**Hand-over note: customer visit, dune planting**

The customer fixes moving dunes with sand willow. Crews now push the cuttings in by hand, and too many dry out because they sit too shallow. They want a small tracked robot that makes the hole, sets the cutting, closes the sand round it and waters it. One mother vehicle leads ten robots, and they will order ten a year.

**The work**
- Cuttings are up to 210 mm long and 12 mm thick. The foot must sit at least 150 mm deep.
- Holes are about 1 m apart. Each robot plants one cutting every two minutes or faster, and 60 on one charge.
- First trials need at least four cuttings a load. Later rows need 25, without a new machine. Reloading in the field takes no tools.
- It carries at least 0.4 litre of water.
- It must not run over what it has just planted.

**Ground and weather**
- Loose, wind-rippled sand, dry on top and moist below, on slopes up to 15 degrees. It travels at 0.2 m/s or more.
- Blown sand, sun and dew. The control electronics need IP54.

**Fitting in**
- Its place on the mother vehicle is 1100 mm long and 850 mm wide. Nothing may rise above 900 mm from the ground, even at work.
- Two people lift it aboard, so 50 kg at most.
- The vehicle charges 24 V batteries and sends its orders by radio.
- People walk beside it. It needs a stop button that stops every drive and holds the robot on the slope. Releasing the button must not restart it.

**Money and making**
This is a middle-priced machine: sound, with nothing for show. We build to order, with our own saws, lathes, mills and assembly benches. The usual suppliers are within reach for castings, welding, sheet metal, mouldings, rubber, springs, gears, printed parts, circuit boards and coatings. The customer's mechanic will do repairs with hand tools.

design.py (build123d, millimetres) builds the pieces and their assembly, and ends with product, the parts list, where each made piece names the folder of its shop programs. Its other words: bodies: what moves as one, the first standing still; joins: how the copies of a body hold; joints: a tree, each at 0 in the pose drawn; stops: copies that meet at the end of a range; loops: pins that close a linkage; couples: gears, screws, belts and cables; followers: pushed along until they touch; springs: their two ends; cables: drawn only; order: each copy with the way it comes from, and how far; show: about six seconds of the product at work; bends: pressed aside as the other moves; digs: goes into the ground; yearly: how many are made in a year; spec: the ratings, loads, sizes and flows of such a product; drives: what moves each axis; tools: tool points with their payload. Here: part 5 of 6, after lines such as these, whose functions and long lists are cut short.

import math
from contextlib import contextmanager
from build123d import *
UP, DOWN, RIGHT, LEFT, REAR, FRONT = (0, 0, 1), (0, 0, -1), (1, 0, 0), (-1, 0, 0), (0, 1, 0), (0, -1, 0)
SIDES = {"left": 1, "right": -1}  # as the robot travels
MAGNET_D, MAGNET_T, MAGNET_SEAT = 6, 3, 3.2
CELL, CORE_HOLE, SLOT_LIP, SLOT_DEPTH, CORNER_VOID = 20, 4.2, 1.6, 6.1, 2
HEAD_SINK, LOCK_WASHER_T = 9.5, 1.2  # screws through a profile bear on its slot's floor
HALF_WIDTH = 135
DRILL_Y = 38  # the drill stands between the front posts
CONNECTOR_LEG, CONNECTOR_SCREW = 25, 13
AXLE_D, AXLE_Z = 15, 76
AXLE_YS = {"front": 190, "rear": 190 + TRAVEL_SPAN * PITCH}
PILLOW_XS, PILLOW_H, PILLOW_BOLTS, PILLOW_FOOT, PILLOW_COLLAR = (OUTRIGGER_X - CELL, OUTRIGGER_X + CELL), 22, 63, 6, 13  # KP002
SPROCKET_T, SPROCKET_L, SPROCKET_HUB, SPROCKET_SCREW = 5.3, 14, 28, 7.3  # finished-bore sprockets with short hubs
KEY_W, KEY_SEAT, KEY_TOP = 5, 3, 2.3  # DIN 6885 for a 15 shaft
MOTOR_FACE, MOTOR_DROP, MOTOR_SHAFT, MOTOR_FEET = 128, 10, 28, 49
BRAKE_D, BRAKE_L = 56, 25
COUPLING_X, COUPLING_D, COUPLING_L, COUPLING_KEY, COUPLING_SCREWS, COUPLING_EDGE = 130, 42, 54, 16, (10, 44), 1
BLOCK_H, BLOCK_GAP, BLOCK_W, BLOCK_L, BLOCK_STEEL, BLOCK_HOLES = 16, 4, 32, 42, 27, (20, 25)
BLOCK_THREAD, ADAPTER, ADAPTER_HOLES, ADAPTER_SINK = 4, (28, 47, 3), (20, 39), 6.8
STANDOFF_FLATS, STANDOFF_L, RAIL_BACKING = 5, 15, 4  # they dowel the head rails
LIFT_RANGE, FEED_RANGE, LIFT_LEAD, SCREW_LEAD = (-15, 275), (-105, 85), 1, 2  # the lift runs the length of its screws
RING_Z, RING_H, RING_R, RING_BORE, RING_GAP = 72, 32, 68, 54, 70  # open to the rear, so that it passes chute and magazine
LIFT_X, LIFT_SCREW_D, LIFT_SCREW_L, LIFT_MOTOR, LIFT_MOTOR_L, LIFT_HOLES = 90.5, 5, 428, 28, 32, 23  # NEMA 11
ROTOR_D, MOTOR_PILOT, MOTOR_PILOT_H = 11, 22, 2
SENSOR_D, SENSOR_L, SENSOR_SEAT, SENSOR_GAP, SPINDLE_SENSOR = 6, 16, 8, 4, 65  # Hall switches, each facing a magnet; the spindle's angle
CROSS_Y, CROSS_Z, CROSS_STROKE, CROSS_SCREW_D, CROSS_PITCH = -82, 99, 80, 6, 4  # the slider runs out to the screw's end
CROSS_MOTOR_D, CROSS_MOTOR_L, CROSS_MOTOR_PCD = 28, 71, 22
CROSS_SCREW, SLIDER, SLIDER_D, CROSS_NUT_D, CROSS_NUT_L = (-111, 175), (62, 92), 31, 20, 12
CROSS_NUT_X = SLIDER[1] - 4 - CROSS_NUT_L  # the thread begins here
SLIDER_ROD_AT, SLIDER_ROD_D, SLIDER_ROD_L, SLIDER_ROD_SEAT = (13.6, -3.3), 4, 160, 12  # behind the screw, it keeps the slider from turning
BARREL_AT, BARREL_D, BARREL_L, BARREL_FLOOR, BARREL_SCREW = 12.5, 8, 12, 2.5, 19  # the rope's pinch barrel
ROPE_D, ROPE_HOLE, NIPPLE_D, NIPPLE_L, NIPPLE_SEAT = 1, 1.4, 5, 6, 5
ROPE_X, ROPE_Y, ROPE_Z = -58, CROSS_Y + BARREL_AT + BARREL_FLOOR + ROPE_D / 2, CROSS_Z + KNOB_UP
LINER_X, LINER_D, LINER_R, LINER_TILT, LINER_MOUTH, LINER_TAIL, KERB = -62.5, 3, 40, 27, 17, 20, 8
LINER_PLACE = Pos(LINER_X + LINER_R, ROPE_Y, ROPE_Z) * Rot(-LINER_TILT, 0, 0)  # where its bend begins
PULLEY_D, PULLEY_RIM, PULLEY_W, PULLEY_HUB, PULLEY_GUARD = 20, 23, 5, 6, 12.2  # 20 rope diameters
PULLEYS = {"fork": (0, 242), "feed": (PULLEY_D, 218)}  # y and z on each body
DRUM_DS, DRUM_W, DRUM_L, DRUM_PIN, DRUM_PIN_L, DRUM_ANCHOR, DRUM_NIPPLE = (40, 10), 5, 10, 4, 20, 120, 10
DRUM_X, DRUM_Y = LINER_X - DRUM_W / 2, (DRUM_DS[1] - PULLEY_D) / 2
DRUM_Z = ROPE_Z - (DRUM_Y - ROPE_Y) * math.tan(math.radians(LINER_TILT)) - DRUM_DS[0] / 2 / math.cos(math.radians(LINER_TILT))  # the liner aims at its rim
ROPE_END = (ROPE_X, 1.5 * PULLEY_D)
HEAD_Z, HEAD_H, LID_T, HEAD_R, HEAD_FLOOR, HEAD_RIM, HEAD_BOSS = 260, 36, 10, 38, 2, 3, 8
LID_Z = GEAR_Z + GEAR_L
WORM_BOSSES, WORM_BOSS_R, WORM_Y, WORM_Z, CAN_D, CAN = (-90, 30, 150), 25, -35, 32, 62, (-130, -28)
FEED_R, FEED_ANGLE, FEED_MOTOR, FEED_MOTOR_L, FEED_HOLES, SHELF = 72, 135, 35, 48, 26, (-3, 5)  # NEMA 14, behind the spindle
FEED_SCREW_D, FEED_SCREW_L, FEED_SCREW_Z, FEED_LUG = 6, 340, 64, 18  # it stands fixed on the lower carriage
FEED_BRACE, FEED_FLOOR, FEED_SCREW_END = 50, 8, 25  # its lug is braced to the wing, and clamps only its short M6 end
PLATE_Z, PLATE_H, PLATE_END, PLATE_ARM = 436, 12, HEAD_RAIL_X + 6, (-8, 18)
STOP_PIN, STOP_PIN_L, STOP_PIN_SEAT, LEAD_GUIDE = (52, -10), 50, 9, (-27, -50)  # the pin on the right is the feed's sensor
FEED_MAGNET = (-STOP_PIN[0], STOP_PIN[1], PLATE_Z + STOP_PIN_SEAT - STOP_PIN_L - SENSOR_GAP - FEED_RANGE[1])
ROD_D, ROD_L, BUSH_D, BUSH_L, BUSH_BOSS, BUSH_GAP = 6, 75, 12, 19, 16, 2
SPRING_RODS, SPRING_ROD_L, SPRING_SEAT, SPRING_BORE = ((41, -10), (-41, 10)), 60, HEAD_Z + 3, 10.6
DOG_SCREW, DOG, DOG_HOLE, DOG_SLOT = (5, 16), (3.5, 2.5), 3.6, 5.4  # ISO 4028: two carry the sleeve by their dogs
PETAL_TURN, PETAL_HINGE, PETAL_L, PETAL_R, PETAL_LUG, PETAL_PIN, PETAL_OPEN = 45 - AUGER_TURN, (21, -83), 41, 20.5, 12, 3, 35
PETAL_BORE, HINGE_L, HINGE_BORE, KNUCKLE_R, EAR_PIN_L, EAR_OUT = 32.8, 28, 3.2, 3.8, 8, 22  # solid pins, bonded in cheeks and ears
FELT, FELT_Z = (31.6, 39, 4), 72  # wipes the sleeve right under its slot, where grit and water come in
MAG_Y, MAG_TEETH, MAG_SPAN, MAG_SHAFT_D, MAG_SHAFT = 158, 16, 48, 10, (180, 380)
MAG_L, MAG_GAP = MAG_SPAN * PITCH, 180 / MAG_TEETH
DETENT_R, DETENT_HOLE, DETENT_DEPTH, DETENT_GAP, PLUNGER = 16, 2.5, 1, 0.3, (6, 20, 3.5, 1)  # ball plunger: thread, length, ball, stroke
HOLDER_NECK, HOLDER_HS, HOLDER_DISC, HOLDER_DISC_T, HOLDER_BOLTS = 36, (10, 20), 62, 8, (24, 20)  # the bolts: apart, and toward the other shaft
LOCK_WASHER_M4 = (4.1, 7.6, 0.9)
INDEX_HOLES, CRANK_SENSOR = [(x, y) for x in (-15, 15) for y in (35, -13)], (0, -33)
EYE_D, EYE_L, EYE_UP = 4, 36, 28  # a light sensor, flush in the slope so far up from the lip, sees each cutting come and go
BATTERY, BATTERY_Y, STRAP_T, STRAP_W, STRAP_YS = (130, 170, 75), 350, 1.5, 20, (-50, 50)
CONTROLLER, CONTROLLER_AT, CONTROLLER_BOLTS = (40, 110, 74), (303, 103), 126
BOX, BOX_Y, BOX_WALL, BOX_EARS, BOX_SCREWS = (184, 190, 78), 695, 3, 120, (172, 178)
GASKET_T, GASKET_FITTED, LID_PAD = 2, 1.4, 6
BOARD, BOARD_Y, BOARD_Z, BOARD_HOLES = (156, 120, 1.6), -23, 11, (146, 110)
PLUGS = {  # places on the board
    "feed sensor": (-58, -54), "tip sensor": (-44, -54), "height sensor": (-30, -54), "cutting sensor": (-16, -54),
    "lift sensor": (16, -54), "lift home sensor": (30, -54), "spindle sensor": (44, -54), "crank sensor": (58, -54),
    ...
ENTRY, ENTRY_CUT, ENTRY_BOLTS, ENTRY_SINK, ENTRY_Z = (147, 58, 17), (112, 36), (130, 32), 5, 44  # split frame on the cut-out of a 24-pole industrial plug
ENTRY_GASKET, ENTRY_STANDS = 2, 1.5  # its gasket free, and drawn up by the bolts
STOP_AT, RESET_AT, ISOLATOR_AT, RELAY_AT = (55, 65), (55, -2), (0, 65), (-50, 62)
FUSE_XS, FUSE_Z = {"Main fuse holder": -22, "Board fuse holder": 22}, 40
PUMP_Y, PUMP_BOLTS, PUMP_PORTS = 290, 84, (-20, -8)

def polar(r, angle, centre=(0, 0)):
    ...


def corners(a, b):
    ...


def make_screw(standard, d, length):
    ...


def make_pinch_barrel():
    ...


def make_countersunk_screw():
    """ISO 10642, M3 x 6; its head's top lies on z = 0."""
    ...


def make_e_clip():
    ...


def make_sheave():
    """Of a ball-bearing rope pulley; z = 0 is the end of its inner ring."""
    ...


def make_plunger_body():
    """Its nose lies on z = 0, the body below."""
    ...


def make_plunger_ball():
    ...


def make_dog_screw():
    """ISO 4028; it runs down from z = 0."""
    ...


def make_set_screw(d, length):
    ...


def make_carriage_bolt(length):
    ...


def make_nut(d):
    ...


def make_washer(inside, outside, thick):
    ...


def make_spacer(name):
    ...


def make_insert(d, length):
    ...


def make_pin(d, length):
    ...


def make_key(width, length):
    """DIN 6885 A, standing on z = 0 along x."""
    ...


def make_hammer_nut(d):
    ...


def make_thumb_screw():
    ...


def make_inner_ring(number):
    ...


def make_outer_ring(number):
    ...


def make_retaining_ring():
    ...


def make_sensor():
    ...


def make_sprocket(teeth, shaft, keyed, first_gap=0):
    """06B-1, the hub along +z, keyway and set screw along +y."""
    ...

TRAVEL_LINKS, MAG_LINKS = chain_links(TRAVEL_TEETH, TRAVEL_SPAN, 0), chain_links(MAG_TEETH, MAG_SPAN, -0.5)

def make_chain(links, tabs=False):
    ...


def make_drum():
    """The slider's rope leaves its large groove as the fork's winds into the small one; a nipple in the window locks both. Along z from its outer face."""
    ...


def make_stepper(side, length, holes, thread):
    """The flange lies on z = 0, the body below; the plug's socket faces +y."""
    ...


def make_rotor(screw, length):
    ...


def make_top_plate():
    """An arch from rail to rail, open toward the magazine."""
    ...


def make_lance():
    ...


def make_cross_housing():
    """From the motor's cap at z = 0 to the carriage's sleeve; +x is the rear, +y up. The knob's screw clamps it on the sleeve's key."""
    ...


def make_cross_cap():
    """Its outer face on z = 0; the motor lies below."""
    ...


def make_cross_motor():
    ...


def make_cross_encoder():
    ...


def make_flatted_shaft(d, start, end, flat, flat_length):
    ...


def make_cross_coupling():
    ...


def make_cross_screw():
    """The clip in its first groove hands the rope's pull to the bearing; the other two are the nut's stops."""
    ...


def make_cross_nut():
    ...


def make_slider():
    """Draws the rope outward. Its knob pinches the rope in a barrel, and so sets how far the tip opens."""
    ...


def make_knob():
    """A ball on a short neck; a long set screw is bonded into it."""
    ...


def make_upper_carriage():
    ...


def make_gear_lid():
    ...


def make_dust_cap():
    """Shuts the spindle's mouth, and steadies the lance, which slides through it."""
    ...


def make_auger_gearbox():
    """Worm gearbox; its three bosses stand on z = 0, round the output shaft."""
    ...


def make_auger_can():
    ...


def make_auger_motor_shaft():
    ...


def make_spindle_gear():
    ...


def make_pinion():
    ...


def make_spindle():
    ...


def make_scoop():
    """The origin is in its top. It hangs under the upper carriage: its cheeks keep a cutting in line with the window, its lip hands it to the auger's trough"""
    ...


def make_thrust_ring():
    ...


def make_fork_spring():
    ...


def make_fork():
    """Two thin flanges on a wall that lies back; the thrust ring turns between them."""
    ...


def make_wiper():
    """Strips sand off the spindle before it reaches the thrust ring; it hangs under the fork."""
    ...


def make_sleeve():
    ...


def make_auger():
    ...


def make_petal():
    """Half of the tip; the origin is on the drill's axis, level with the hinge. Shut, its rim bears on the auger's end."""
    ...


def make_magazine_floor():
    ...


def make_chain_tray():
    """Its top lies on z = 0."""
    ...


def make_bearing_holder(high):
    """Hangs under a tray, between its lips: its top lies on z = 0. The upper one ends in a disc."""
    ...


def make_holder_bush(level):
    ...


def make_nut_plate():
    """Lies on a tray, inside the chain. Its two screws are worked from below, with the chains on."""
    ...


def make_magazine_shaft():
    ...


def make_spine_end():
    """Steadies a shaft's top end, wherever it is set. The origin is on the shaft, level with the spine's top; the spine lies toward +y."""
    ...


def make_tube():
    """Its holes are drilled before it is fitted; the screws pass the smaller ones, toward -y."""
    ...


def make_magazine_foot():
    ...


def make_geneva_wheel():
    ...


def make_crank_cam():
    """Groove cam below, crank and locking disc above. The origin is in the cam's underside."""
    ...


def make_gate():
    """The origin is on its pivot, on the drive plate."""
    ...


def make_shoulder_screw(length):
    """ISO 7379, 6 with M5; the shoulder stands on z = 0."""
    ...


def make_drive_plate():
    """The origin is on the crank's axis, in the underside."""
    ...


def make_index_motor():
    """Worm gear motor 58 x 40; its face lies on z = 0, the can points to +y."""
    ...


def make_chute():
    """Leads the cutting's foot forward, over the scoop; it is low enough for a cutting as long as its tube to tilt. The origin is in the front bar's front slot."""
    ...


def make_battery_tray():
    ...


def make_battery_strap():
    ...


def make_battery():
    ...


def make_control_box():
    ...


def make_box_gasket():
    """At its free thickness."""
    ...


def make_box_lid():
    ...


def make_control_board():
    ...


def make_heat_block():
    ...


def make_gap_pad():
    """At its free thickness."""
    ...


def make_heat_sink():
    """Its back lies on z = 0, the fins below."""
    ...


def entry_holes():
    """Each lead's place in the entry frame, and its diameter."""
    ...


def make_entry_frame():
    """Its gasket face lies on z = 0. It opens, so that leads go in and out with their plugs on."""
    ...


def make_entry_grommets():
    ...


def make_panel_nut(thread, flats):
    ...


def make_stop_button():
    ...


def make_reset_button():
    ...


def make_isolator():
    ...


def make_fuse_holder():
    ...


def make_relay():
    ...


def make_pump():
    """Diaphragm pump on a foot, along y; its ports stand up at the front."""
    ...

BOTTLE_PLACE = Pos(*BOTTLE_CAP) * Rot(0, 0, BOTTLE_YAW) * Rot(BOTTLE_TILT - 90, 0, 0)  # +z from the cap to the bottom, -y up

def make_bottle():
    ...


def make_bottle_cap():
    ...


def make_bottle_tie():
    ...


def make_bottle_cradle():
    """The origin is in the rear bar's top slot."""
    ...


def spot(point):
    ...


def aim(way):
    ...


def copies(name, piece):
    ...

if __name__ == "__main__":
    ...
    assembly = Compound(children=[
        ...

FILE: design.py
        *copies("Top plate", make_top_plate()),  # Top plate
        *copies("Lance", make_lance()),  # Lance
        *copies("Feed motor", make_stepper(FEED_MOTOR, FEED_MOTOR_L, FEED_HOLES, 3)),  # Feed motor
        *copies("Feed motor rotor", make_rotor(FEED_SCREW_D, FEED_MOTOR_L)),  # Feed motor rotor
        *copies("Feed screw", make_pin(FEED_SCREW_D, FEED_SCREW_L)),  # Feed screw
        *copies("Cross housing", make_cross_housing()),  # Cross housing
        *copies("Cross cap", make_cross_cap()),  # Cross cap
        *copies("Cross motor", make_cross_motor()),  # Cross motor
        *copies("Cross motor encoder", make_cross_encoder()),  # Cross motor encoder
        *copies("Cross motor shaft", make_flatted_shaft(6, -4.9, 16, 5.5, 12)),  # Cross motor shaft
        *copies("Cross coupling", make_cross_coupling()),  # Cross coupling
        *copies("Cross lead screw", make_cross_screw()),  # Cross lead screw
        *copies("Cross nut", make_cross_nut()),  # Cross nut
        *copies("Slider", make_slider()),  # Slider
        *copies("Slider rod", make_pin(SLIDER_ROD_D, SLIDER_ROD_L)),  # Slider rod
        *copies("Knob", make_knob()),  # Knob
        *copies("Pinch barrel", make_pinch_barrel()),  # Pinch barrel
        *copies("Rope drum", make_drum()),  # Rope drum
        *copies("Wire nipple", make_washer(ROPE_D + 0.1, NIPPLE_D, NIPPLE_L)),  # Wire nipple
        *copies("Pulley inner ring", make_washer(4, 7, PULLEY_HUB)),  # Pulley inner ring
        *copies("Pulley sheave", make_sheave()),  # Pulley sheave
        *copies("Scoop", make_scoop()),  # Scoop
        *copies("Lid bush", make_spacer("lid_bush")),  # Lid bush
        *copies("Upper carriage", make_upper_carriage()),  # Upper carriage
        *copies("Gear lid", make_gear_lid()),  # Gear lid
        *copies("Dust cap", make_dust_cap()),  # Dust cap
        *copies("Auger gearbox", make_auger_gearbox()),  # Auger gearbox
        *copies("Auger motor can", make_auger_can()),  # Auger motor can
        *copies("Auger motor shaft", make_auger_motor_shaft()),  # Auger motor shaft
        *copies("Pinion", make_pinion()),  # Pinion
        *copies("Spindle gear", make_spindle_gear()),  # Spindle gear
        *copies("Spindle", make_spindle()),  # Spindle
        *copies("Retaining ring", make_retaining_ring()),  # Retaining ring
        *copies("Thrust ring", make_thrust_ring()),  # Thrust ring
        *copies("Fork", make_fork()),  # Fork
        *copies("Guide rod", make_pin(ROD_D, ROD_L)),  # Guide rod
        *copies("Ball bush", make_washer(ROD_D + 0.04, BUSH_D, BUSH_L)),  # Ball bush
        *copies("Fork spring", make_fork_spring()),  # Fork spring
        *copies("Wiper", make_wiper()),  # Wiper
        *copies("Sleeve", make_sleeve()),  # Sleeve
        *copies("Auger", make_auger()),  # Auger
        *copies("Petal", make_petal()),  # Petal
        *copies("Felt ring", make_washer(*FELT)),  # Felt ring
        *copies("Drive plate", make_drive_plate()),  # Drive plate
        *copies("Index motor", make_index_motor()),  # Index motor
        *copies("Index motor shaft", make_flatted_shaft(8, -19.9, 15, 7, 12)),  # Index motor shaft
        *copies("Crank cam", make_crank_cam()),  # Crank cam
        *copies("Geneva wheel", make_geneva_wheel()),  # Geneva wheel
        *copies("Gate", make_gate()),  # Gate
        *copies("Chute", make_chute()),  # Chute
        *copies("Magazine foot", make_magazine_foot()),  # Magazine foot
        *copies("Magazine floor", make_magazine_floor()),  # Magazine floor
        *copies("Chain tray", make_chain_tray()),  # Chain tray
        *copies("Lower bearing holder", make_bearing_holder(HOLDER_HS[0])),  # Lower bearing holder
        *copies("Upper bearing holder", make_bearing_holder(HOLDER_HS[1])),  # Upper bearing holder
        *copies("Lower holder bush", make_holder_bush("lower")),  # Lower holder bush
        *copies("Upper holder bush", make_holder_bush("upper")),  # Upper holder bush
        *copies("Nut plate", make_nut_plate()),  # Nut plate
        *copies("Spine end", make_spine_end()),  # Spine end
        *copies("Sprocket spacer", make_spacer("sprocket_spacer")),  # Sprocket spacer
        *copies("Magazine shaft", make_magazine_shaft()),  # Magazine shaft
        *copies("Magazine sprocket", make_sprocket(MAG_TEETH, MAG_SHAFT_D, False, MAG_GAP)),  # Magazine sprocket
        *copies("Detent body", make_plunger_body()),  # Detent body
        *copies("Detent ball", make_plunger_ball()),  # Detent ball
        *copies("Magazine chain", make_chain(MAG_LINKS, True)),  # Magazine chain
        *copies("Seedling tube", make_tube()),  # Seedling tube
        *copies("Battery tray", make_battery_tray()),  # Battery tray
        *copies("Battery strap", make_battery_strap()),  # Battery strap
        *copies("Battery", make_battery()),  # Battery
        *copies("Control box", make_control_box()),  # Control box
        *copies("Box gasket", make_box_gasket()),  # Box gasket
        *copies("Box lid", make_box_lid()),  # Box lid
        *copies("Control board", make_control_board()),  # Control board
        *copies("Heat block", make_heat_block()),  # Heat block
        *copies("Gap pad", make_gap_pad()),  # Gap pad
        *copies("Heat sink", make_heat_sink()),  # Heat sink
        *copies("Relay", make_relay()),  # Relay
        *copies("Stop button", make_stop_button()),  # Stop button
        *copies("Reset button", make_reset_button()),  # Reset button
        *copies("Reset button nut", make_panel_nut(16, 18)),  # Reset button nut
        *copies("Isolator", make_isolator()),  # Isolator
        *copies("Switch nut", make_panel_nut(22, 26)),  # Switch nut
        *copies("Main fuse holder", make_fuse_holder()),  # Main fuse holder
        *copies("Board fuse holder", make_fuse_holder()),  # Board fuse holder
        *copies("Fuse holder nut", make_panel_nut(15, 19)),  # Fuse holder nut
        *copies("Cable entry frame", make_entry_frame()),  # Cable entry frame
        *copies("Cable entry grommets", make_entry_grommets()),  # Cable entry grommets
        *copies("Proximity sensor", make_sensor()),  # Proximity sensor
        *copies("Feed sensor", make_pin(SENSOR_D, STOP_PIN_L)),  # Feed sensor
        *copies("Light sensor", make_pin(EYE_D, EYE_L)),  # Light sensor
        *copies("Magnet", make_pin(MAGNET_D, MAGNET_T)),  # Magnet
        *copies("Pump", make_pump()),  # Pump
        *copies("Bottle cradle", make_bottle_cradle()),  # Bottle cradle
        *copies("Bottle", make_bottle()),  # Bottle
        *copies("Bottle cap", make_bottle_cap()),  # Bottle cap
        *copies("Bottle tie", make_bottle_tie()),  # Bottle tie
        *copies("Bearing 686 inner ring", make_inner_ring("686")),  # Bearing 686 inner ring
        *copies("Bearing 686 outer ring", make_outer_ring("686")),  # Bearing 686 outer ring
        *copies("Bearing 6900 inner ring", make_inner_ring("6900")),  # Bearing 6900 inner ring
        *copies("Bearing 6900 outer ring", make_outer_ring("6900")),  # Bearing 6900 outer ring
        *copies("Bearing 6901 inner ring", make_inner_ring("6901")),  # Bearing 6901 inner ring
        *copies("Bearing 6901 outer ring", make_outer_ring("6901")),  # Bearing 6901 outer ring
        *copies("Bearing 6902 inner ring", make_inner_ring("6902")),  # Bearing 6902 inner ring
        *copies("Bearing 6902 outer ring", make_outer_ring("6902")),  # Bearing 6902 outer ring
        *copies("Bearing 6808 inner ring", make_inner_ring("6808")),  # Bearing 6808 inner ring
        *copies("Bearing 6808 outer ring", make_outer_ring("6808")),  # Bearing 6808 outer ring
        *copies("Button screw M3x6", make_screw("ISO7380", 3, 6)),  # Button screw M3x6
        *copies("Button screw M3x8", make_screw("ISO7380", 3, 8)),  # Button screw M3x8
        *copies("Button screw M3x10", make_screw("ISO7380", 3, 10)),  # Button screw M3x10
        *copies("Button screw M3x12", make_screw("ISO7380", 3, 12)),  # Button screw M3x12
        *copies("Button screw M3x16", make_screw("ISO7380", 3, 16)),  # Button screw M3x16
        *copies("Button screw M4x8", make_screw("ISO7380", 4, 8)),  # Button screw M4x8
        *copies("Button screw M4x12", make_screw("ISO7380", 4, 12)),  # Button screw M4x12
        *copies("Button screw M4x25", make_screw("ISO7380", 4, 25)),  # Button screw M4x25
        *copies("Button screw M4x30", make_screw("ISO7380", 4, 30)),  # Button screw M4x30
        *copies("Button screw M5x8", make_screw("ISO7380", 5, 8)),  # Button screw M5x8
        *copies("Button screw M5x12", make_screw("ISO7380", 5, 12)),  # Button screw M5x12
        *copies("Button screw M5x16", make_screw("ISO7380", 5, 16)),  # Button screw M5x16
        *copies("Button screw M6x12", make_screw("ISO7380", 6, 12)),  # Button screw M6x12
        *copies("Button screw M6x16", make_screw("ISO7380", 6, 16)),  # Button screw M6x16
        *copies("Cap screw M2.5x8", make_screw("ISO4762", 2.5, 8)),  # Cap screw M2.5x8
        *copies("Cap screw M3x10", make_screw("ISO4762", 3, 10)),  # Cap screw M3x10
        *copies("Cap screw M5x20", make_screw("ISO4762", 5, 20)),  # Cap screw M5x20
        *copies("Cap screw M5x25", make_screw("ISO4762", 5, 25)),  # Cap screw M5x25
        *copies("Cap screw M5x40", make_screw("ISO4762", 5, 40)),  # Cap screw M5x40
        *copies("Cap screw M5x45", make_screw("ISO4762", 5, 45)),  # Cap screw M5x45
        *copies("Cap screw M5x65", make_screw("ISO4762", 5, 65)),  # Cap screw M5x65
        *copies("Countersunk screw M3x6", make_countersunk_screw()),  # Countersunk screw M3x6
        *copies("Tapping screw 2.9x6.5", make_screw("TAPPING", 2.9, 6.5)),  # Tapping screw 2.9x6.5
        *copies("Tapping screw 2.9x9.5", make_screw("TAPPING", 2.9, 9.5)),  # Tapping screw 2.9x9.5
        *copies("Tapping screw 2.9x13", make_screw("TAPPING", 2.9, 13)),  # Tapping screw 2.9x13
        *copies("Tapping screw 3.5x13", make_screw("TAPPING", 3.5, 13)),  # Tapping screw 3.5x13
        *copies("Tapping screw 3.5x19", make_screw("TAPPING", 3.5, 19)),  # Tapping screw 3.5x19
        *copies("Chuck screw M3x25", make_screw("ISO4762", 3, 25)),  # Chuck screw M3x25
        *copies("Set screw M3x4", make_set_screw(3, 4)),  # Set screw M3x4
        *copies("Set screw M3x5", make_set_screw(3, 5)),  # Set screw M3x5
        *copies("Set screw M4x5", make_set_screw(4, 5)),  # Set screw M4x5
        *copies("Set screw M4x10", make_set_screw(4, 10)),  # Set screw M4x10
        *copies("Set screw M4x20", make_set_screw(4, 20)),  # Set screw M4x20
        *copies("Set screw M5x6", make_set_screw(5, 6)),  # Set screw M5x6
        *copies("Set screw M5x10", make_set_screw(5, 10)),  # Set screw M5x10
        *copies("Set screw M5x35", make_set_screw(5, 35)),  # Set screw M5x35
        *copies("Set screw M5x40", make_set_screw(5, 40)),  # Set screw M5x40
        *copies("Dog screw M5x16", make_dog_screw()),  # Dog screw M5x16
        *copies("Carriage bolt M8x30", make_carriage_bolt(30)),  # Carriage bolt M8x30
        *copies("Lock washer M4", make_washer(*LOCK_WASHER_M4)),  # Lock washer M4
        *copies("Lock washer M5", make_washer(5.1, 9.2, LOCK_WASHER_T)),  # Lock washer M5
        *copies("Washer M5", make_washer(5.3, 10, 1)),  # Washer M5
        *copies("Washer M6", make_washer(6.4, 12, 1.6)),  # Washer M6
        *copies("E-clip 4", make_e_clip()),  # E-clip 4
        *copies("Thumb screw M4x12", make_thumb_screw()),  # Thumb screw M4x12
        *copies("Shoulder screw", make_shoulder_screw(30)),  # Shoulder screw
        *copies("Spring screw", make_shoulder_screw(SPRING_ROD_L)),  # Spring screw
        *copies("Nut M3", make_nut(3)),  # Nut M3
        *copies("Nut M4", make_nut(4)),  # Nut M4
        *copies("Nut M5", make_nut(5)),  # Nut M5
        *copies("Nut M6", make_nut(6)),  # Nut M6
        *copies("Nut M8", make_nut(8)),  # Nut M8
        *copies("Hammer nut M3", make_hammer_nut(3)),  # Hammer nut M3
        *copies("Hammer nut M5", make_hammer_nut(5)),  # Hammer nut M5
        *copies("Large washer M6", make_washer(6.4, 18, 1.6)),  # Large washer M6
        *copies("Large washer M8", make_washer(8.4, 24, 2)),  # Large washer M8
        *copies("Insert M3x4", make_insert(3, 4)),  # Insert M3x4
        *copies("Insert M3x5", make_insert(3, 5)),  # Insert M3x5
        *copies("Insert M4x6", make_insert(4, 6)),  # Insert M4x6
        *copies("Insert M4x8", make_insert(4, 8)),  # Insert M4x8
        *copies("Insert M5x8", make_insert(5, 8)),  # Insert M5x8
        *copies("Insert M6x8", make_insert(6, 8)),  # Insert M6x8
        *copies("Key 3x16", make_key(3, 16)),  # Key 3x16
        *copies("Key 5x12", make_key(5, 12)),  # Key 5x12
        *copies("Key 5x16", make_key(5, 16)),  # Key 5x16
        *copies("Key 5x20", make_key(5, 20)),  # Key 5x20
        *copies("Key 5x32", make_key(5, 32)),  # Key 5x32
        *copies("Pin 3x8", make_pin(PETAL_PIN, EAR_PIN_L)),  # Pin 3x8
        *copies("Pin 3x28", make_pin(PETAL_PIN, HINGE_L)),  # Pin 3x28
        *copies("Pin 4x16", make_pin(4, 16)),  # Pin 4x16
        *copies("Pin 4x20", make_pin(DRUM_PIN, DRUM_PIN_L)),  # Pin 4x20
        *copies("Pin 5x10", make_pin(5, 10)),  # Pin 5x10
        *copies("Pin 5x20", make_pin(5, 20)),  # Pin 5x20
        *copies("Pin 6x14", make_pin(6, 14)),  # Pin 6x14
        *copies("Pin 6x50", make_pin(6, STOP_PIN_L)),  # Pin 6x50
    ])


# ---------------------------------------------------------------- product
PROFILE, SHEET, ALLOY, STEEL, STAINLESS, NYLON, ACETAL = "aluminium 6063-T6", "aluminium 5052-H32", "aluminium 6061-T6", "steel C45", "stainless steel 303", "PA12", "acetal (POM)"
COARSE = {2.5: 0.45, 3: 0.5, 4: 0.7, 5: 0.8, 6: 1, 8: 1.25}
TRAVEL_MOTOR = "brushless gear motor 24 V 150 W, 60:1, 40 rpm, 18 N m, Hall sensors, spring-applied brake 0.5 N m 7 W, foot"
OLDHAM = "Oldham coupling 42 x 54, bores 15 with keyways, 26 N m, 52 N m peak, 2 mm offset"
PILLOW = "pillow block KP002, shaft 15, 22 high, bolts 63 apart"
GUIDE = "profile rail and carriage miniature 15, 400 long, 4.61 kN"
LIFT_STEPPER = "non-captive lead screw stepper motor 11 x 32, 1 A, Tr5 x 1, 428 long, one end M5"
FEED_STEPPER = "non-captive lead screw stepper motor 14 x 48, 1.3 A, Tr6 x 2, 340 long, one end M6"
CROSS_MOTOR = "planetary gear motor 24 V 4 W, 220 rpm, 0.08 N m, 28 mm, with encoder"
CROSS_LEAD = "lead screw Tr6 x 4, two starts, 286 long, plain shank and three clip grooves, with round nut"
PULLEY = "wire rope pulley 23 x 5 with sealed ball bearing, bore 4, for 1 mm rope, 400 N"
DETENT = "ball plunger M6 x 20, slot, steel, 7 to 14 N"
AUGER_MOTOR = "worm gear motor 24 V 80 W, 160 rpm, 4 N m, three M6 bosses, shaft 10"
INDEX_MOTOR = "worm gear motor 24 V 30 rpm, 1.8 N m, flat case, D shaft 8"
CABLE_ENTRY = "split cable entry frame 147 x 58 x 17, cut-out 112 x 36, with gasket and ten slit grommets, IP54, with strain relief"


def made(folder, material, finish, **words):
    return {"folder": folder, "material": material, "finish": finish, **words}


def bought(name, material=None, colour=None, grams=None, **words):
    return {"bought": name, **({"material": material, "finish": colour, "grams": grams} if material else {}), **words}


def taps(d, points, way, depth, male=False, pitch=None):
    return [{"male": male, "d": d, "pitch": pitch or COARSE[d], "from": list(point), "to": list(Vector(point) + Vector(way) * depth)} for point in points]


PIECES = {
    "Base rail": made("base_rail", PROFILE, "aluminium"),
    "Tie": made("tie", PROFILE, "aluminium"),
    "Stub": made("stub", PROFILE, "aluminium"),
    "Outrigger": made("outrigger", PROFILE, "aluminium"),
    "Cross beam": made("cross_beam", PROFILE, "aluminium"),
    "Packer": made("packer", PROFILE, "aluminium"),
    "Post": made("post", PROFILE, "aluminium"),
    "Side rail": made("side_rail", PROFILE, "aluminium"),
    "Top rail": made("top_rail", PROFILE, "aluminium"),
    "Front bar": made("front_bar", PROFILE, "aluminium"),
    "Rear bar": made("rear_bar", PROFILE, "aluminium"),
    "Deck rail": made("deck_rail", PROFILE, "aluminium"),
    "Magazine column": made("magazine_column", PROFILE, "aluminium"),
    "Magazine spine": made("magazine_spine", PROFILE, "aluminium"),
    "Corner bracket": bought("corner bracket 20 x 28 for profile 20, die-cast", "die-cast aluminium", "aluminium", 12),
    "Slot connector": bought("inner corner connector 25 x 25 for profile 20, slot 6, two M5", "die-cast zinc", "zinc", 13, threads=taps(5, [(CONNECTOR_SCREW, 0, -0.1)], DOWN, 5.3) + taps(5, [(-0.1, 0, CONNECTOR_SCREW)], LEFT, 5.3)),
    "Travel motor": bought(TRAVEL_MOTOR, "die-cast aluminium", "aluminium", 2150),
    "Travel motor stator": bought(TRAVEL_MOTOR, "laminated steel", "black paint", 620),
    "Travel motor shaft": bought(TRAVEL_MOTOR, "steel", "steel", 65),
    "Travel controller": bought("brushless motor controller 24 V 20 A, current limit 18 A, Hall inputs, speed pulse output, ribbed case", "aluminium", "grey aluminium", 290),

    "Coupling hub": bought(OLDHAM, "aluminium", "black anodised", 65, threads=taps(5, [(0, COUPLING_D / 2, COUPLING_SCREWS[0])], FRONT, 11.2)),
    "Coupling disc": bought(OLDHAM, "acetal (POM)", "black plastic", 20),
    "Front axle": made("front_axle", STAINLESS, "stainless steel"),
    "Rear axle": made("rear_axle", STAINLESS, "stainless steel"),
    "Axle spacer": made("axle_spacer", ALLOY, "aluminium"),
    "Riser": made("riser", NYLON, "white plastic"),
    "Stop block": made("stop_block", NYLON, "white plastic"),
    "Stop collar": made("stop_collar", STEEL, "blackened steel"),
    "Pillow block": bought(PILLOW, "zinc", "zinc", 95),
    "Pillow block insert": bought(PILLOW, "bearing steel", "steel", 35, threads=taps(3, [(0, 11, PILLOW_COLLAR - 2.5)], FRONT, 3.5)),
    "Travel sprocket": bought("sprocket 06B-1, 14 teeth, hub 28 x 14, finished bore 15 with keyway and M4", "steel C45", "blackened steel", 70, threads=taps(4, [(0, SPROCKET_HUB / 2, SPROCKET_SCREW)], FRONT, (SPROCKET_HUB - AXLE_D) / 2 - KEY_TOP)),
    "Travel chain": bought("roller chain 06B-1, simplex, 126 pitches", "steel", "blackened steel", 490),
    "Track belt": bought("rubber track belt, 96 wide, 36 lugs, cord-reinforced", "rubber", "black rubber", 680),
    "Drive wheel": made("drive_wheel", NYLON, "black plastic"),
    "Wheel hub": made("wheel_hub", STEEL, "blackened steel"),
    "Idler spacer": made("idler_spacer", ALLOY, "aluminium"),
    "Idler": made("idler", NYLON, "black plastic"),
    "Idler axle": made("idler_axle", STAINLESS, "stainless steel"),
    "Hanger": made("hanger", NYLON, "black plastic"),
    "Idler plate": made("idler_plate", SHEET, "black paint"),
    "Track hub": made("track_hub", NYLON, "black plastic"),
    "Post rail": bought(GUIDE, "bearing steel", "ground steel", 424),
    "Head rail": bought(GUIDE, "bearing steel", "ground steel", 424),
    "Guide block": bought(GUIDE, "bearing steel", "blackened steel", 54, threads=taps(3, [(*at, BLOCK_H) for at in corners(*BLOCK_HOLES)], DOWN, BLOCK_THREAD)),
    "Guide block seals": bought(GUIDE, "acetal", "#1f5a34 plastic", 5),
    "Block adapter": made("block_adapter", SHEET, "anodised aluminium"),
    "Rail standoff": bought("hexagon standoff M3 x 15, female, 5 across flats, steel", "steel", "zinc steel", 1.7, threads=taps(3, [(0, 0, 0)], UP, STANDOFF_L)),
    "Lower carriage": made("lower_carriage", NYLON, "white plastic"),
    "Collar post": made("collar_post", PROFILE, "aluminium"),
    "Collar": made("collar", NYLON, "white plastic"),
    "Lift motor": bought(LIFT_STEPPER, "laminated steel", "grey steel", 95, threads=taps(2.5, [(*at, 0) for at in corners(LIFT_HOLES, LIFT_HOLES)], DOWN, 4.5)),
    "Lift motor rotor": bought(LIFT_STEPPER, "bronze", "bronze", 20, threads=taps(LIFT_SCREW_D, [(0, 0, MOTOR_PILOT_H)], DOWN, LIFT_MOTOR_L + MOTOR_PILOT_H, pitch=LIFT_LEAD)),
    "Lift screw": bought(LIFT_STEPPER, "stainless steel 304", "steel", 55, threads=taps(LIFT_SCREW_D, [(0, 0, 0)], UP, 385, True, LIFT_LEAD) + taps(5, [(0, 0, LIFT_SCREW_L)], DOWN, 40, True)),
    "Left screw anchor": made("left_screw_anchor", NYLON, "#ece4cc plastic"),
    "Right screw anchor": made("right_screw_anchor", NYLON, "#ece4cc plastic"),
    "Top plate": made("top_plate", NYLON, "#ece4cc plastic"),
    "Lance": made("lance", "stainless steel 304", "stainless steel"),
    "Feed motor": bought(FEED_STEPPER, "laminated steel", "grey steel", 235, threads=taps(3, [(*at, 0) for at in corners(FEED_HOLES, FEED_HOLES)], DOWN, 4.5)),
    "Feed motor rotor": bought(FEED_STEPPER, "bronze", "bronze", 28, threads=taps(FEED_SCREW_D, [(0, 0, MOTOR_PILOT_H)], DOWN, FEED_MOTOR_L + MOTOR_PILOT_H, pitch=SCREW_LEAD)),
    "Feed screw": bought(FEED_STEPPER, "stainless steel 304", "steel", 64, threads=taps(FEED_SCREW_D, [(0, 0, FEED_SCREW_L)], DOWN, FEED_SCREW_L - FEED_SCREW_END - 5, True, SCREW_LEAD) + taps(6, [(0, 0, 0)], UP, FEED_SCREW_END, True)),
    "Cross housing": made("cross_housing", NYLON, "#ece4cc plastic"),
    "Cross cap": made("cross_cap", NYLON, "#ece4cc plastic"),
    "Cross motor": bought(CROSS_MOTOR, "steel", "grey steel", 170, threads=taps(3, [(*polar(CROSS_MOTOR_PCD / 2, angle), 0) for angle in range(45, 360, 90)], DOWN, 5)),
    "Cross motor encoder": bought(CROSS_MOTOR, "ABS", "#d6c21e plastic", 8),
    "Cross motor shaft": bought(CROSS_MOTOR, "steel", "steel", 4.5),
    "Cross coupling": made("cross_coupling", ALLOY, "aluminium"),
    "Cross lead screw": bought(CROSS_LEAD, "stainless steel 304", "steel", 55, threads=taps(CROSS_SCREW_D, [(0, 0, CROSS_SCREW[1] - CROSS_SCREW[0])], DOWN, CROSS_SCREW[1] - CROSS_NUT_X, True, CROSS_PITCH)),
    "Cross nut": bought(CROSS_LEAD, "acetal (POM)", "black plastic", 5, threads=taps(CROSS_SCREW_D, [(0, 0, 0)], UP, CROSS_NUT_L, pitch=CROSS_PITCH)),
    "Slider": made("slider", NYLON, "#ece4cc plastic"),
    "Slider rod": bought("linear shaft 4 h6 x 160, stainless, hardened and ground", "stainless steel 420", "ground steel", 16),
    "Knob": made("knob", NYLON, "#d9821c plastic"),
    "Pinch barrel": bought("pinch barrel 8 x 12, M5, for wire rope to 2 mm", "brass", "brass", 3.3, threads=taps(5, [(0, 0, BARREL_L)], DOWN, BARREL_L - BARREL_FLOOR)),
    "Rope drum": made("rope_drum", NYLON, "black plastic"),
    "Wire nipple": bought("screw nipple 5 x 6 for 1 mm wire rope", "brass", "brass", 1),
    "Pulley inner ring": bought(PULLEY, "stainless steel 420", "steel", 1.2),
    "Pulley sheave": bought(PULLEY, "acetal (POM)", "white plastic", 3.5),
    "Scoop": made("scoop", NYLON, "white plastic"),
    "Lid bush": made("lid_bush", ALLOY, "aluminium"),
    "Upper carriage": made("upper_carriage", NYLON, "white plastic"),
    "Gear lid": made("gear_lid", NYLON, "white plastic"),
    "Dust cap": made("dust_cap", NYLON, "#2c2c2e plastic"),
    "Auger gearbox": bought(AUGER_MOTOR, "die-cast aluminium", "#77797a paint", 430, threads=taps(6, [(*polar(WORM_BOSS_R, angle), 0) for angle in WORM_BOSSES], UP, 14)),
    "Auger motor can": bought(AUGER_MOTOR, "steel", "black paint", 760),
    "Auger motor shaft": bought(AUGER_MOTOR, "steel", "steel", 35),
    "Pinion": made("pinion", STEEL, "blackened steel"),
    "Spindle gear": made("spindle_gear", "aluminium 7075-T6", "aluminium"),
    "Spindle": made("spindle", ALLOY, "#ece4cc paint"),
    "Retaining ring": bought("spiral retaining ring, external, for shaft 40", "spring steel", "steel", 4, flexible=True),
    "Thrust ring": made("thrust_ring", SHEET, "black anodised"),
    "Fork": made("fork", NYLON, "black plastic"),
    "Guide rod": bought("linear shaft 6 h6 x 75, hardened and ground", "bearing steel", "ground steel", 17),
    "Ball bush": bought("linear ball bush 6 x 12 x 19, standard, 206 N", "bearing steel", "ground steel", 8),
    "Fork spring": made("fork_spring", "stainless steel 304", "stainless steel"),
    "Wiper": made("wiper", NYLON, "white plastic"),
    "Sleeve": made("sleeve", "stainless steel 304", "stainless steel"),
    "Auger": made("auger", NYLON, "#4a4846 plastic"),
    "Petal": made("petal", NYLON, "#3a3937 plastic"),
    "Felt ring": bought("felt ring 31.6 x 39 x 4, for shaft 32", "felt", "grey felt", 0.6),
    "Drive plate": made("drive_plate", SHEET, "aluminium"),
    "Index motor": bought(INDEX_MOTOR, "die-cast zinc", "grey steel", 340, threads=taps(4, [(*at, 0) for at in INDEX_HOLES], DOWN, 6)),
    "Index motor shaft": bought(INDEX_MOTOR, "steel", "steel", 13),
    "Crank cam": made("crank_cam", NYLON, "white plastic"),
    "Geneva wheel": made("geneva_wheel", ACETAL, "white plastic"),
    "Gate": made("gate", NYLON, "white plastic"),
    "Chute": made("chute", NYLON, "white plastic"),
    "Magazine foot": made("magazine_foot", NYLON, "white plastic"),
    "Magazine floor": made("magazine_floor", "acrylic", "clear"),
    "Chain tray": made("chain_tray", SHEET, "aluminium"),
    "Lower bearing holder": made("lower_bearing_holder", NYLON, "black plastic"),
    "Upper bearing holder": made("upper_bearing_holder", NYLON, "black plastic"),
    "Lower holder bush": made("lower_holder_bush", ALLOY, "aluminium"),
    "Upper holder bush": made("upper_holder_bush", ALLOY, "aluminium"),
    "Nut plate": made("nut_plate", "stainless steel 304", "stainless steel"),
    "Spine end": made("spine_end", NYLON, "black plastic"),
    "Sprocket spacer": made("sprocket_spacer", ALLOY, "aluminium"),
    "Magazine shaft": made("magazine_shaft", STAINLESS, "stainless steel"),
    "Magazine sprocket": bought("sprocket 06B-1, 16 teeth, hub 28 x 14, finished bore 10 with M4", "steel C45", "blackened steel", 105, threads=taps(4, [(0, SPROCKET_HUB / 2, SPROCKET_SCREW)], FRONT, (SPROCKET_HUB - MAG_SHAFT_D) / 2)),
    "Detent body": bought(DETENT, "mild steel", "blackened steel", 3.4, threads=taps(PLUNGER[0], [(0, 0, 0)], DOWN, PLUNGER[1], True)),
    "Detent ball": bought(DETENT, "hardened steel", "hardened steel", 0.2),
    "Magazine chain": bought("roller chain 06B-1, simplex, 112 pitches, upright attachment on every outer link", "steel", "grey steel", 520),
    "Seedling tube": bought("polypropylene tube 30 x 2, 210 long, white, UV-stabilised", "PP", "white plastic", 33),
    "Battery tray": made("battery_tray", SHEET, "aluminium"),
    "Battery strap": made("battery_strap", SHEET, "aluminium"),
    "Battery": bought("lithium iron phosphate battery 24 V 10 Ah, 40 A, with protection board, thermistor and XT60 socket", "ABS", "#1d2024 plastic", 2600),
    "Control box": made("control_box", NYLON, "white plastic"),
    "Box gasket": made("box_gasket", "foam", "black foam"),
    "Box lid": made("box_lid", NYLON, "white plastic"),
    "Control board": made("control_board", "FR4", "green"),
    "Heat block": made("heat_block", ALLOY, "aluminium"),
    "Gap pad": bought("thermal gap pad 44 x 20 x 1.25, 3 W/m K, insulating, self-adhesive", "silicone", "grey silicone", 3),
    "Heat sink": bought("extruded heat sink 100 x 60 x 15, 13 fins, 5 K/W", "aluminium 6063-T6", "black anodised", 89),
    "Relay": bought("relay 24 V coil, 2 NO contacts 40 A, with mounting tab", "PA6", "black plastic", 35),
    "Stop button": bought("emergency stop button 22 mm, 40 mm head, twist release, 1 NC", "PA6", "red plastic", 60, threads=taps(22, [(0, 0, 0)], DOWN, 13, True, 1)),
    "Reset button": bought("panel push button 16 mm, momentary, flush, 3 A", "stainless steel 304", "stainless steel", 16, threads=taps(16, [(0, 0, 0)], DOWN, 15, True, 1)),
    "Reset button nut": bought("panel nut M16 x 1", "nickel brass", "nickel", 2.4, threads=taps(16, [(0, 0, 0)], UP, 4, pitch=1)),
    "Isolator": bought("battery isolator switch 22 mm, 50 A 24 V", "PA6", "red plastic", 55, threads=taps(22, [(0, 0, 0)], DOWN, 13, True, 1)),
    "Switch nut": bought("panel nut M22 x 1", "PA6", "black plastic", 2, threads=taps(22, [(0, 0, 0)], UP, 4, pitch=1)),
    "Main fuse holder": bought("panel fuse holder 6.3 x 32 with time-lag fuse 30 A", "PA6", "black plastic", 18, threads=taps(15, [(0, 0, 0)], DOWN, 12, True, 1)),
    "Board fuse holder": bought("panel fuse holder 6.3 x 32 with fuse 25 A", "PA6", "black plastic", 18, threads=taps(15, [(0, 0, 0)], DOWN, 12, True, 1)),
    "Fuse holder nut": bought("panel nut M15 x 1", "PA6", "black plastic", 1, threads=taps(15, [(0, 0, 0)], UP, 4, pitch=1)),
    "Cable entry frame": bought(CABLE_ENTRY, "PA6", "black plastic", 70),
    "Cable entry grommets": bought(CABLE_ENTRY, "rubber", "grey rubber", 75),
    "Proximity sensor": bought("Hall-effect proximity sensor 6 x 16, for a magnet within 5 mm of its face, NPN, 5 to 24 V, with lead", "stainless steel 304", "steel", 3),
    "Feed sensor": bought("Hall-effect proximity sensor 6 x 50, smooth barrel, for a magnet within 5 mm of its face, NPN, 5 to 24 V, with lead", "stainless steel 304", "steel", 7),
    "Light sensor": bought("diffuse photoelectric sensor 4 x 36, range 20 mm, NPN, 10 to 30 V, IP67, with lead", "stainless steel 304", "steel", 3),
    "Magnet": bought("MAGNET 6x3"),
    "Pump": bought("diaphragm water pump 24 V 8 W, 1.5 l/min, barbs 6", "ABS", "black plastic", 110),
    "Bottle cradle": made("bottle_cradle", "resin", "clear"),
    "Bottle": bought("PET bottle 0.5 l, neck 26", "PET", "clear", 18, threads=taps(26, [(0, 0, 2)], UP, 12, True, 3)),
    "Bottle cap": bought("bottle cap with hose spout and one-way air valve, neck 26", "PP", "#c8202e plastic", 4, threads=taps(26, [(0, 0, 2)], UP, 12, pitch=3)),
    "Bottle tie": bought("cable tie 4.8 x 300, nylon, 220 N", "PA6", "clear", 2, flexible=True),
    "Bearing 686 inner ring": bought("ball bearing 686-2RS, 6 x 13 x 5", "bearing steel", "steel", 0.9),
    "Bearing 686 outer ring": bought("ball bearing 686-2RS, 6 x 13 x 5", "bearing steel", "steel", 1.8),
    "Bearing 6900 inner ring": bought("ball bearing 6900-2RS, 10 x 22 x 6", "bearing steel", "steel", 3.4),
    "Bearing 6900 outer ring": bought("ball bearing 6900-2RS, 10 x 22 x 6", "bearing steel", "steel", 6.1),
    "Bearing 6901 inner ring": bought("ball bearing 6901-2RS, 12 x 24 x 6", "bearing steel", "steel", 3.9),
    "Bearing 6901 outer ring": bought("ball bearing 6901-2RS, 12 x 24 x 6", "bearing steel", "steel", 6.6),
    "Bearing 6902 inner ring": bought("ball bearing 6902-2RS, 15 x 28 x 7", "bearing steel", "steel", 6.2),
    "Bearing 6902 outer ring": bought("ball bearing 6902-2RS, 15 x 28 x 7", "bearing steel", "steel", 9.8),
    "Bearing 6808 inner ring": bought("thin section bearing 40 x 52 x 7, radial, 3.4 kN", "bearing steel", "steel", 13),
    "Bearing 6808 outer ring": bought("thin section bearing 40 x 52 x 7, radial, 3.4 kN", "bearing steel", "steel", 20),
    "Button screw M3x6": bought("ISO7380 M3x6", finish="stainless steel"),
    "Button screw M3x8": bought("ISO7380 M3x8", finish="stainless steel"),
    "Button screw M3x10": bought("ISO7380 M3x10", finish="stainless steel"),
    "Button screw M3x12": bought("ISO7380 M3x12", finish="stainless steel"),
    "Button screw M3x16": bought("ISO7380 M3x16", finish="stainless steel"),
    "Button screw M4x8": bought("ISO7380 M4x8", finish="stainless steel"),
    "Button screw M4x12": bought("ISO7380 M4x12", finish="stainless steel"),
    "Button screw M4x25": bought("ISO7380 M4x25", finish="stainless steel"),
    "Button screw M4x30": bought("ISO7380 M4x30", finish="stainless steel"),
    "Button screw M5x8": bought("ISO7380 M5x8", finish="stainless steel"),
    "Button screw M5x12": bought("ISO7380 M5x12", finish="stainless steel"),
    "Button screw M5x16": bought("ISO7380 M5x16", finish="stainless steel"),
    "Button screw M6x12": bought("ISO7380 M6x12", finish="stainless steel"),
    "Button screw M6x16": bought("ISO7380 M6x16", finish="stainless steel"),
    "Cap screw M2.5x8": bought("ISO4762 M2.5x8", finish="stainless steel"),
    "Cap screw M3x10": bought("ISO4762 M3x10", finish="stainless steel"),
    "Cap screw M5x20": bought("ISO4762 M5x20", finish="stainless steel"),
    "Cap screw M5x25": bought("ISO4762 M5x25", finish="stainless steel"),
    "Cap screw M5x40": bought("ISO4762 M5x40", finish="stainless steel"),
    "Cap screw M5x45": bought("ISO4762 M5x45", finish="stainless steel"),
    "Cap screw M5x65": bought("ISO4762 M5x65", finish="stainless steel"),
    "Countersunk screw M3x6": bought("ISO10642 M3x6", finish="stainless steel"),
    "Tapping screw 2.9x6.5": bought("TAPPING 2.9x6.5"),
    "Tapping screw 2.9x9.5": bought("TAPPING 2.9x9.5"),
    "Tapping screw 2.9x13": bought("TAPPING 2.9x13"),
    "Tapping screw 3.5x13": bought("TAPPING 3.5x13"),
    "Tapping screw 3.5x19": bought("TAPPING 3.5x19"),
    "Chuck screw M3x25": bought("ISO4762 M3x25", finish="blackened steel"),
    "Set screw M3x4": bought("ISO4026 M3x4"),
    "Set screw M3x5": bought("ISO4026 M3x5"),
    "Set screw M4x5": bought("ISO4026 M4x5"),
    "Set screw M4x10": bought("ISO4026 M4x10"),
    "Set screw M4x20": bought("ISO4026 M4x20"),
    "Set screw M5x6": bought("ISO4026 M5x6"),
    "Set screw M5x10": bought("ISO4026 M5x10"),
    "Set screw M5x35": bought("ISO4026 M5x35", finish="stainless steel"),
    "Set screw M5x40": bought("ISO4026 M5x40", finish="stainless steel"),
    "Dog screw M5x16": bought("set screw with dog point, ISO 4028 M5 x 16, 45H", "alloy steel", "blackened steel", 1.7, threads=taps(DOG_SCREW[0], [(0, 0, 0)], DOWN, DOG_SCREW[1] - DOG[1], True)),
    "Carriage bolt M8x30": bought("carriage bolt M8 x 30, DIN 603, class 4.6, zinc plated", "zinc steel", "zinc steel", 16.5, threads=taps(8, [(0, 0, -8)], DOWN, 22, True)),
    "Lock washer M4": bought("spring lock washer M4, DIN 127 B, 4.1 x 7.6 x 0.9", "spring steel", "steel", 0.2),
    "Lock washer M5": bought("spring lock washer M5, DIN 127 B, 5.1 x 9.2 x 1.2", "spring steel", "steel", 0.4),
    "Washer M5": bought("ISO7089 M5"),
    "Washer M6": bought("ISO7089 M6"),
    "E-clip 4": bought("DIN6799 4"),
    "Thumb screw M4x12": bought("knurled thumb screw M4 x 12, with collar, head 16 x 9.5", "steel", "zinc steel", 8, threads=taps(4, [(0, 0, 0)], DOWN, 12, True)),
    "Shoulder screw": bought("shoulder screw 6 x 30, M5, ISO 7379, 12.9", "alloy steel 12.9", "blackened steel", 10, threads=taps(5, [(0, 0, 0)], DOWN, 9.5, True)),
    "Spring screw": bought("shoulder screw 6 x 60, M5, ISO 7379, 12.9", "alloy steel 12.9", "blackened steel", 17, threads=taps(5, [(0, 0, 0)], DOWN, 9.5, True)),
    "Nut M3": bought("ISO4032 M3"),
    "Nut M4": bought("ISO4032 M4"),
    "Nut M5": bought("ISO4032 M5"),
    "Nut M6": bought("ISO4032 M6"),
    "Nut M8": bought("ISO4032 M8"),
    "Hammer nut M3": bought("hammer nut for profile 20, slot 6, M3, steel", "mild steel", "zinc steel", 1, threads=taps(3, [(0, 0, 1.3)], DOWN, 4.4)),
    "Hammer nut M5": bought("hammer nut for profile 20, slot 6, M5, steel", "mild steel", "zinc steel", 1, threads=taps(5, [(0, 0, 1.3)], DOWN, 4.4)),
    "Large washer M6": bought("large washer ISO7093 M6, 18 x 1.6", "steel", "zinc steel", 3),
    "Large washer M8": bought("large washer ISO7093 M8, 24 x 2", "steel", "zinc steel", 6),
    "Insert M3x4": bought("INSERT M3x4"),
    "Insert M3x5": bought("INSERT M3x5"),
    "Insert M4x6": bought("INSERT M4x6"),
    "Insert M4x8": bought("INSERT M4x8"),
    "Insert M5x8": bought("INSERT M5x8"),
    "Insert M6x8": bought("INSERT M6x8"),
    "Key 3x16": bought("parallel key DIN6885 A 3 x 3 x 16, steel C45", "steel C45", "steel", 1),
    "Key 5x12": bought("parallel key DIN6885 A 5 x 5 x 12, steel C45", "steel C45", "steel", 2),
    "Key 5x16": bought("parallel key DIN6885 A 5 x 5 x 16, steel C45", "steel C45", "steel", 3),
    "Key 5x20": bought("parallel key DIN6885 A 5 x 5 x 20, steel C45", "steel C45", "steel", 4),
    "Key 5x32": bought("parallel key DIN6885 A 5 x 5 x 32, steel C45", "steel C45", "steel", 6),
    "Pin 3x8": bought("ISO2338 3x8", finish="stainless steel"),
    "Pin 3x28": bought("ISO2338 3x28", finish="stainless steel"),
    "Pin 4x16": bought("ISO2338 4x16"),
    "Pin 4x20": bought("ISO2338 4x20", finish="stainless steel"),
    "Pin 5x10": bought("ISO2338 5x10"),
    "Pin 5x20": bought("ISO2338 5x20"),
    "Pin 6x14": bought("ISO2338 6x14"),
    "Pin 6x50": bought("ISO2338 6x50"),
}


def cable(d, finish, *stations):
    """A station is a point, or the name of the body that carries the points after it."""
    body, points = "frame", []
    for station in stations:
        if isinstance(station, str):
            body = station
        else:
            points.append((body, Vector(station)))
    ways = [(b[1] - p).normalized() + (p - a[1]).normalized() if a[1] != p != b[1] else b[1] - a[1] for a, (_, p), b in zip(points[:1] + points, points, points[1:] + points[-1:])]
    return {"d": d, "finish": finish, "through": [[body, spot(p), aim(way)] for (body, p), way in zip(points, ways)]}


def plug(name):
    x, y = PLUGS[name]
    return x, BOX_Y + BOARD_Y + y, CELL + BOARD_Z + BOARD[2]


def over(point, up, across=0, back=0):
    return point[0] + across, point[1] + back, point[2] + up


def entry(lead):
    """Inward through a lead's own hole in its grommet."""
    x, z, _ = entry_holes()[lead]
    return [(x, BOX_FRONT + y, CELL + ENTRY_Z + z) for y in (-40, -ENTRY_STANDS - ENTRY[2], 8)]


def to_plug(name, lead=None):
    """Back past the battery, into the box, and down to the board."""
    x, z, _ = entry_holes()[lead or name]
    lane = math.copysign(72, x) + x / 4
    return [(lane, 430, LOOM_Z + z / 2), (lane, 480, LOOM_Z + z / 2), *entry(lead or name), over(plug(name), 20), plug(name)]


def beside(stations):
    """A second core along the first."""
    return [station if isinstance(station, str) else over(station, 0, 1.2) for station in stations]


def pair(d, finish, name, second, *stations):
    return [cable(d, finish, *stations, *to_plug(name)), cable(d, "black plastic", *beside(stations), *to_plug(name, second))]


def coil(centre, r, turns):
    """Spare lead, wound about y from its lowest point."""
    return [over(centre, r * math.sin(math.radians(a)), r * math.cos(math.radians(a)), a / 60) for a in range(-90, 360 * turns - 89, 45)]


def relay_tab(i, j):
    return RELAY_AT[0] + i * 8.5, BOX_Y + RELAY_AT[1] + j * 8.5, CELL + BOX_WALL + 38


def controller_leads(side, s):
    case, (y, middle), half = s * (HALF_WIDTH + CONTROLLER[0] / 2 - 5), CONTROLLER_AT, CONTROLLER[1] / 2 + 3
    power, top, gland = entry(f"{side} controller")[::-1], middle + CONTROLLER[2] / 2, middle - 17
    spare = coil((case + 8, y - 16, top + 20), 16, 2) if s > 0 else []
    return [cable(7, "black rubber", relay_tab(-1, 0), (RELAY_AT[0] - 14, 738, 78), (power[0][0], 660, 76), *power, (s * 116, 520, 78), (case, 450, 84), (case, y + half + 20, gland), (case, y + half, gland)),
            cable(3, "black plastic", (case, y - half + 3, top - 6), (case, y - half - 8, top - 1), (case, y - half + 4, top + 5), *spare, (case, y + 20, top + 5), (case, y + half + 6, top + 4), (s * 144, y + half + 26, 108), *to_plug(f"{side} travel")),
            cable(3, "black plastic", (s * 15, AXLE_YS["front"] + BRAKE_D / 2, AXLE_Z - MOTOR_DROP), (s * 20, 244, 80), (s * 50, 290, LOOM_Z - 4), *to_plug(f"{side} brake")),
            cable(7, "black rubber", (case, y - half, gland), (case - s * 3, y - half - 10, gland - 2), (case - s * 20, 232, 76), (s * 116, 246, 68), (s * 90, 262, 68), (s * 56, 250, 68), (s * 46, AXLE_YS["front"] + 40, 66))]


def down_post(s):
    """From the lower tie on a front post into the loom."""
    return [(s * x, y, z) for x, y, z in ((126, 53, 200), (120, 68, 176), (100, 92, 160), (80, 120, 128), (78, 190, 122))]


def head_loop(s):
    """Hangs from the head to a tie at the top of the post, long enough for lift and feed together."""
    hanging, tied = [(84, 86, 262), (82, 84, 212), (84, 93, 200), (86, 102, 212)], [(86, 98, 322), (96, 84, 332), (110, 64, 350), (116, 57, 384), (126, 53, 372), (126, 53, 284)]
    return [*[(s * x, y, z) for x, y, z in hanging], "frame", *[(s * x, y, z) for x, y, z in tied], *down_post(s)]


def lift_lead(s):
    """Hangs from a lift motor to the lower tie, level with the middle of its travel."""
    hanging = [(LIFT_X, DRILL_Y + 18, 43.5), (LIFT_X, 70, 43.5), (94, 82, 60)]
    return ["lift", *[(s * x, y, z) for x, y, z in hanging], "frame", (s * 104, 72, 170), (s * 112, 62, 208), (s * 121, 55, 214), *down_post(s)]


def drill_point(x, y, z):
    return x, y + DRILL_Y, z


def round_pulley(body, start, end):
    """Stations of the rope on a pulley, between two angles from +y toward +z."""
    step = 30 if end > start else -30
    wrap = [drill_point(ROPE_X, *polar(PULLEY_D / 2, angle, PULLEYS[body])) for angle in range(start, end + step, step)]
    return [body, over(wrap[0], step / 10), *wrap, over(wrap[-1], step / 10)]


def on_drum(x, d, *angles):
    return [drill_point(x, *polar(d / 2, angle, (DRUM_Y, DRUM_Z))) for angle in angles]


LOOM_Z, LID_TOP, BOX_TOP, BOX_FRONT = 112, LID_Z + LID_T, CELL + BOX[2] + GASKET_FITTED, BOX_Y - BOX[1] / 2
AUGER_SLEEVE = ["feed", (CAN[1] + 7, -68, LID_TOP + WORM_Z + 10), (6, -72, 344), (26, -74, 330), (31, -70, 300), (30, -64, 262), (27, -56, 212)]
SIDE_LEAD = ["lift", (60, -44, 175), (84, -38, 149), (107, -32, 126), "frame", (130, -16, 100), (144, 10, 85), (153, 55, 74), (164, 128, 66), (176, 166, 102), (179, 229, 116), (179, 300, 138)]
SIDE_COIL = [(179, 362, 116), *coil((170, 386, 116), 18, 1), (160, 408, 94), (138, 414, 70), (100, 400, 84)]  # pays out as the drill rises
BOTTLE_SPOUT = [tuple((BOTTLE_PLACE * Pos(0, 0, z)).position) for z in (-8, -16)]
DIP_TUBE = [tuple((BOTTLE_PLACE * Pos(0, y, z)).position) for y, z in ((0, -6), (0, 18), (11, 40), (25, 62))]
MAIN_FUSE, BOARD_FUSE = [(x, BOX_Y + BOX[1] / 2 - 34, CELL + FUSE_Z) for x in FUSE_XS.values()]
LINER = ["lift", *[drill_point(x, ROPE_Y, ROPE_Z) for x in (LINER_MOUTH, 0)],
         *[drill_point(*(LINER_PLACE * Pos(*at)).position) for at in (*[polar(LINER_R, angle, (0, LINER_R)) for angle in range(270, 170, -15)], (-LINER_R, LINER_R + LINER_TAIL))]]
ROPE = ["cross", *[drill_point(x, ROPE_Y, ROPE_Z) for x in (SLIDER[1] + 2, SLIDER[0])], *LINER,
        *on_drum(LINER_X, DRUM_DS[0], 90 - LINER_TILT), "drum", *on_drum(LINER_X, DRUM_DS[0], *range(30, DRUM_ANCHOR - 361, -30)), *on_drum(LINER_X, 2 * DRUM_NIPPLE, DRUM_ANCHOR),
        *on_drum(ROPE_X, DRUM_DS[1], *range(DRUM_ANCHOR + 330, 180, -45)), "lift", *on_drum(ROPE_X, DRUM_DS[1], 180), drill_point(ROPE_X, -PULLEY_D / 2, RING_Z), *round_pulley("fork", 180, 0), *round_pulley("feed", 180, 360),
        "lift", *[drill_point(*ROPE_END, PLATE_Z + z) for z in (0, NIPPLE_SEAT + NIPPLE_L)]]
PORT_TOPS = [(PILLOW_XS[0] + x, PUMP_Y - 28, 2 * CELL + 47) for x in PUMP_PORTS]
FEED_LEAD = [*[drill_point(*FEED_MAGNET[:2], PLATE_Z + z) for z in (STOP_PIN_SEAT, 17)], drill_point(-36, -26, 459), drill_point(-26, -44, 458), *[drill_point(LEAD_GUIDE[0] + 1, LEAD_GUIDE[1], PLATE_Z + z) for z in (PLATE_H, 1)]]

# Rails
#   24 V 30 A, battery > isolator > main fuse > the relay's first contact > travel controllers, 2 x 8 A; they limit at 2 x 18 A (40 N m),
#     which battery, time-lag fuse and contact bear. The robot stands while it drills.
#   24 V 25 A, main fuse > board's fuse > the relay's second contact > two fuses on the board:
#     20 A > auger bridge 5 A. Its shunts and a comparator limit it to 16 A (20 N m); the controller reads that current, and backs the auger
#     out of a jam. Its 5 W at the limit go through the heat block to the sink, and a thermistor holds it off from 90 C.
#     7.5 A > index bridge 0.8 A and cross bridge 0.19 A, both reversing, stepper drivers 1.3 A and 2 x 1 A in the coils (they bear 1.5 A
#     uncooled), a 1 A fuse > pump 0.33 A, and a 1 A fuse > brakes 2 x 0.3 A.
#   24 V 0.5 A, board's fuse > resettable fuse > converter, light sensor, and stop button > reset button or holding contact > the relay's coil.
#     The stop button cuts all drives and lets the brakes close; they stay off until reset is pressed, and the controller reads the coil.
#   5 V 0.5 A, converter: controller module, output and input registers, radio, gyro, encoder, seven Hall sensors, travel signals.
#     Each travel controller returns its motor's Hall pulses, which give plant spacing and show a stalled track; the gyro, zeroed at each hole, holds the row.
# Each cable below names its load; the travel motors' Hall sensors share the motors' cables.
CABLES = [
    cable(8, "black rubber", (0, BATTERY_Y + BATTERY[1] / 2 + 8, 72), (0, 500, 70), *entry("battery"), (0, 700, 74), (0, BOX_Y + ISOLATOR_AT[1] - 10, BOX_TOP - 30)),  # battery to isolator
    cable(4, "red plastic", (0, BOX_Y + ISOLATOR_AT[1], BOX_TOP + BOX_WALL - 38), (-2, 752, 48), (-14, 738, 48), over(MAIN_FUSE, -4, back=-16), MAIN_FUSE),  # isolator to the main fuse
    cable(4, "red plastic", over(MAIN_FUSE, 0, -6.5, 6), (-33, 760, 70), relay_tab(1, 0)),  # main fuse to the travel controllers' contact
    cable(4, "red plastic", over(MAIN_FUSE, 6.5, back=6), (-16, 748, 72), (14, 742, 70), BOARD_FUSE),  # main fuse to the board's fuse
    cable(4, "red plastic", over(BOARD_FUSE, -6.5, back=6), (16, 742, 48), (-28, 734, 56), over(plug("supply"), 16, -4), over(plug("supply"), 0, -4)),  # that fuse and battery minus to the board
    cable(4, "red plastic", relay_tab(1, -1), (-44, 738, 72), over(plug("supply"), 20, 5), over(plug("supply"), 0, 5)),  # the drivers' contact, there and back
    cable(3, "black plastic", relay_tab(1, 1), (-30, 745, 78), (20, 732, 70), over(plug("relay coil"), 16), plug("relay coil")),  # relay coil
    cable(3, "black plastic", (STOP_AT[0], BOX_Y + STOP_AT[1] - 10, BOX_TOP - 38), over(plug("stop button"), 18, back=8), plug("stop button")),  # stop button
    cable(3, "black plastic", (RESET_AT[0], BOX_Y + RESET_AT[1], BOX_TOP + BOX_WALL - 33), (RESET_AT[0] - 14, BOX_Y + RESET_AT[1] + 8, 62), over(plug("reset button"), 20, 4, -6), plug("reset button")),  # reset button
    *[lead for side, s in SIDES.items() for lead in controller_leads(side, s)],
    cable(5.5, "black rubber", *AUGER_SLEEVE),  # sleeve round the auger motor's two leads
    cable(2.2, "#8c1c28 plastic", *AUGER_SLEEVE, (38, -52, 192), *SIDE_LEAD, *SIDE_COIL, *to_plug("auger motor")[1:]),  # they hang free as far as the rear post, and so follow lift and feed
    cable(2.2, "black plastic", *AUGER_SLEEVE[:-1], (29, -55, 212), (43, -50, 192), *beside(SIDE_LEAD + SIDE_COIL), *to_plug("auger motor", "auger return")[1:]),
    cable(3, "#b8d24a plastic", *SIDE_LEAD),  # their sleeve along the side
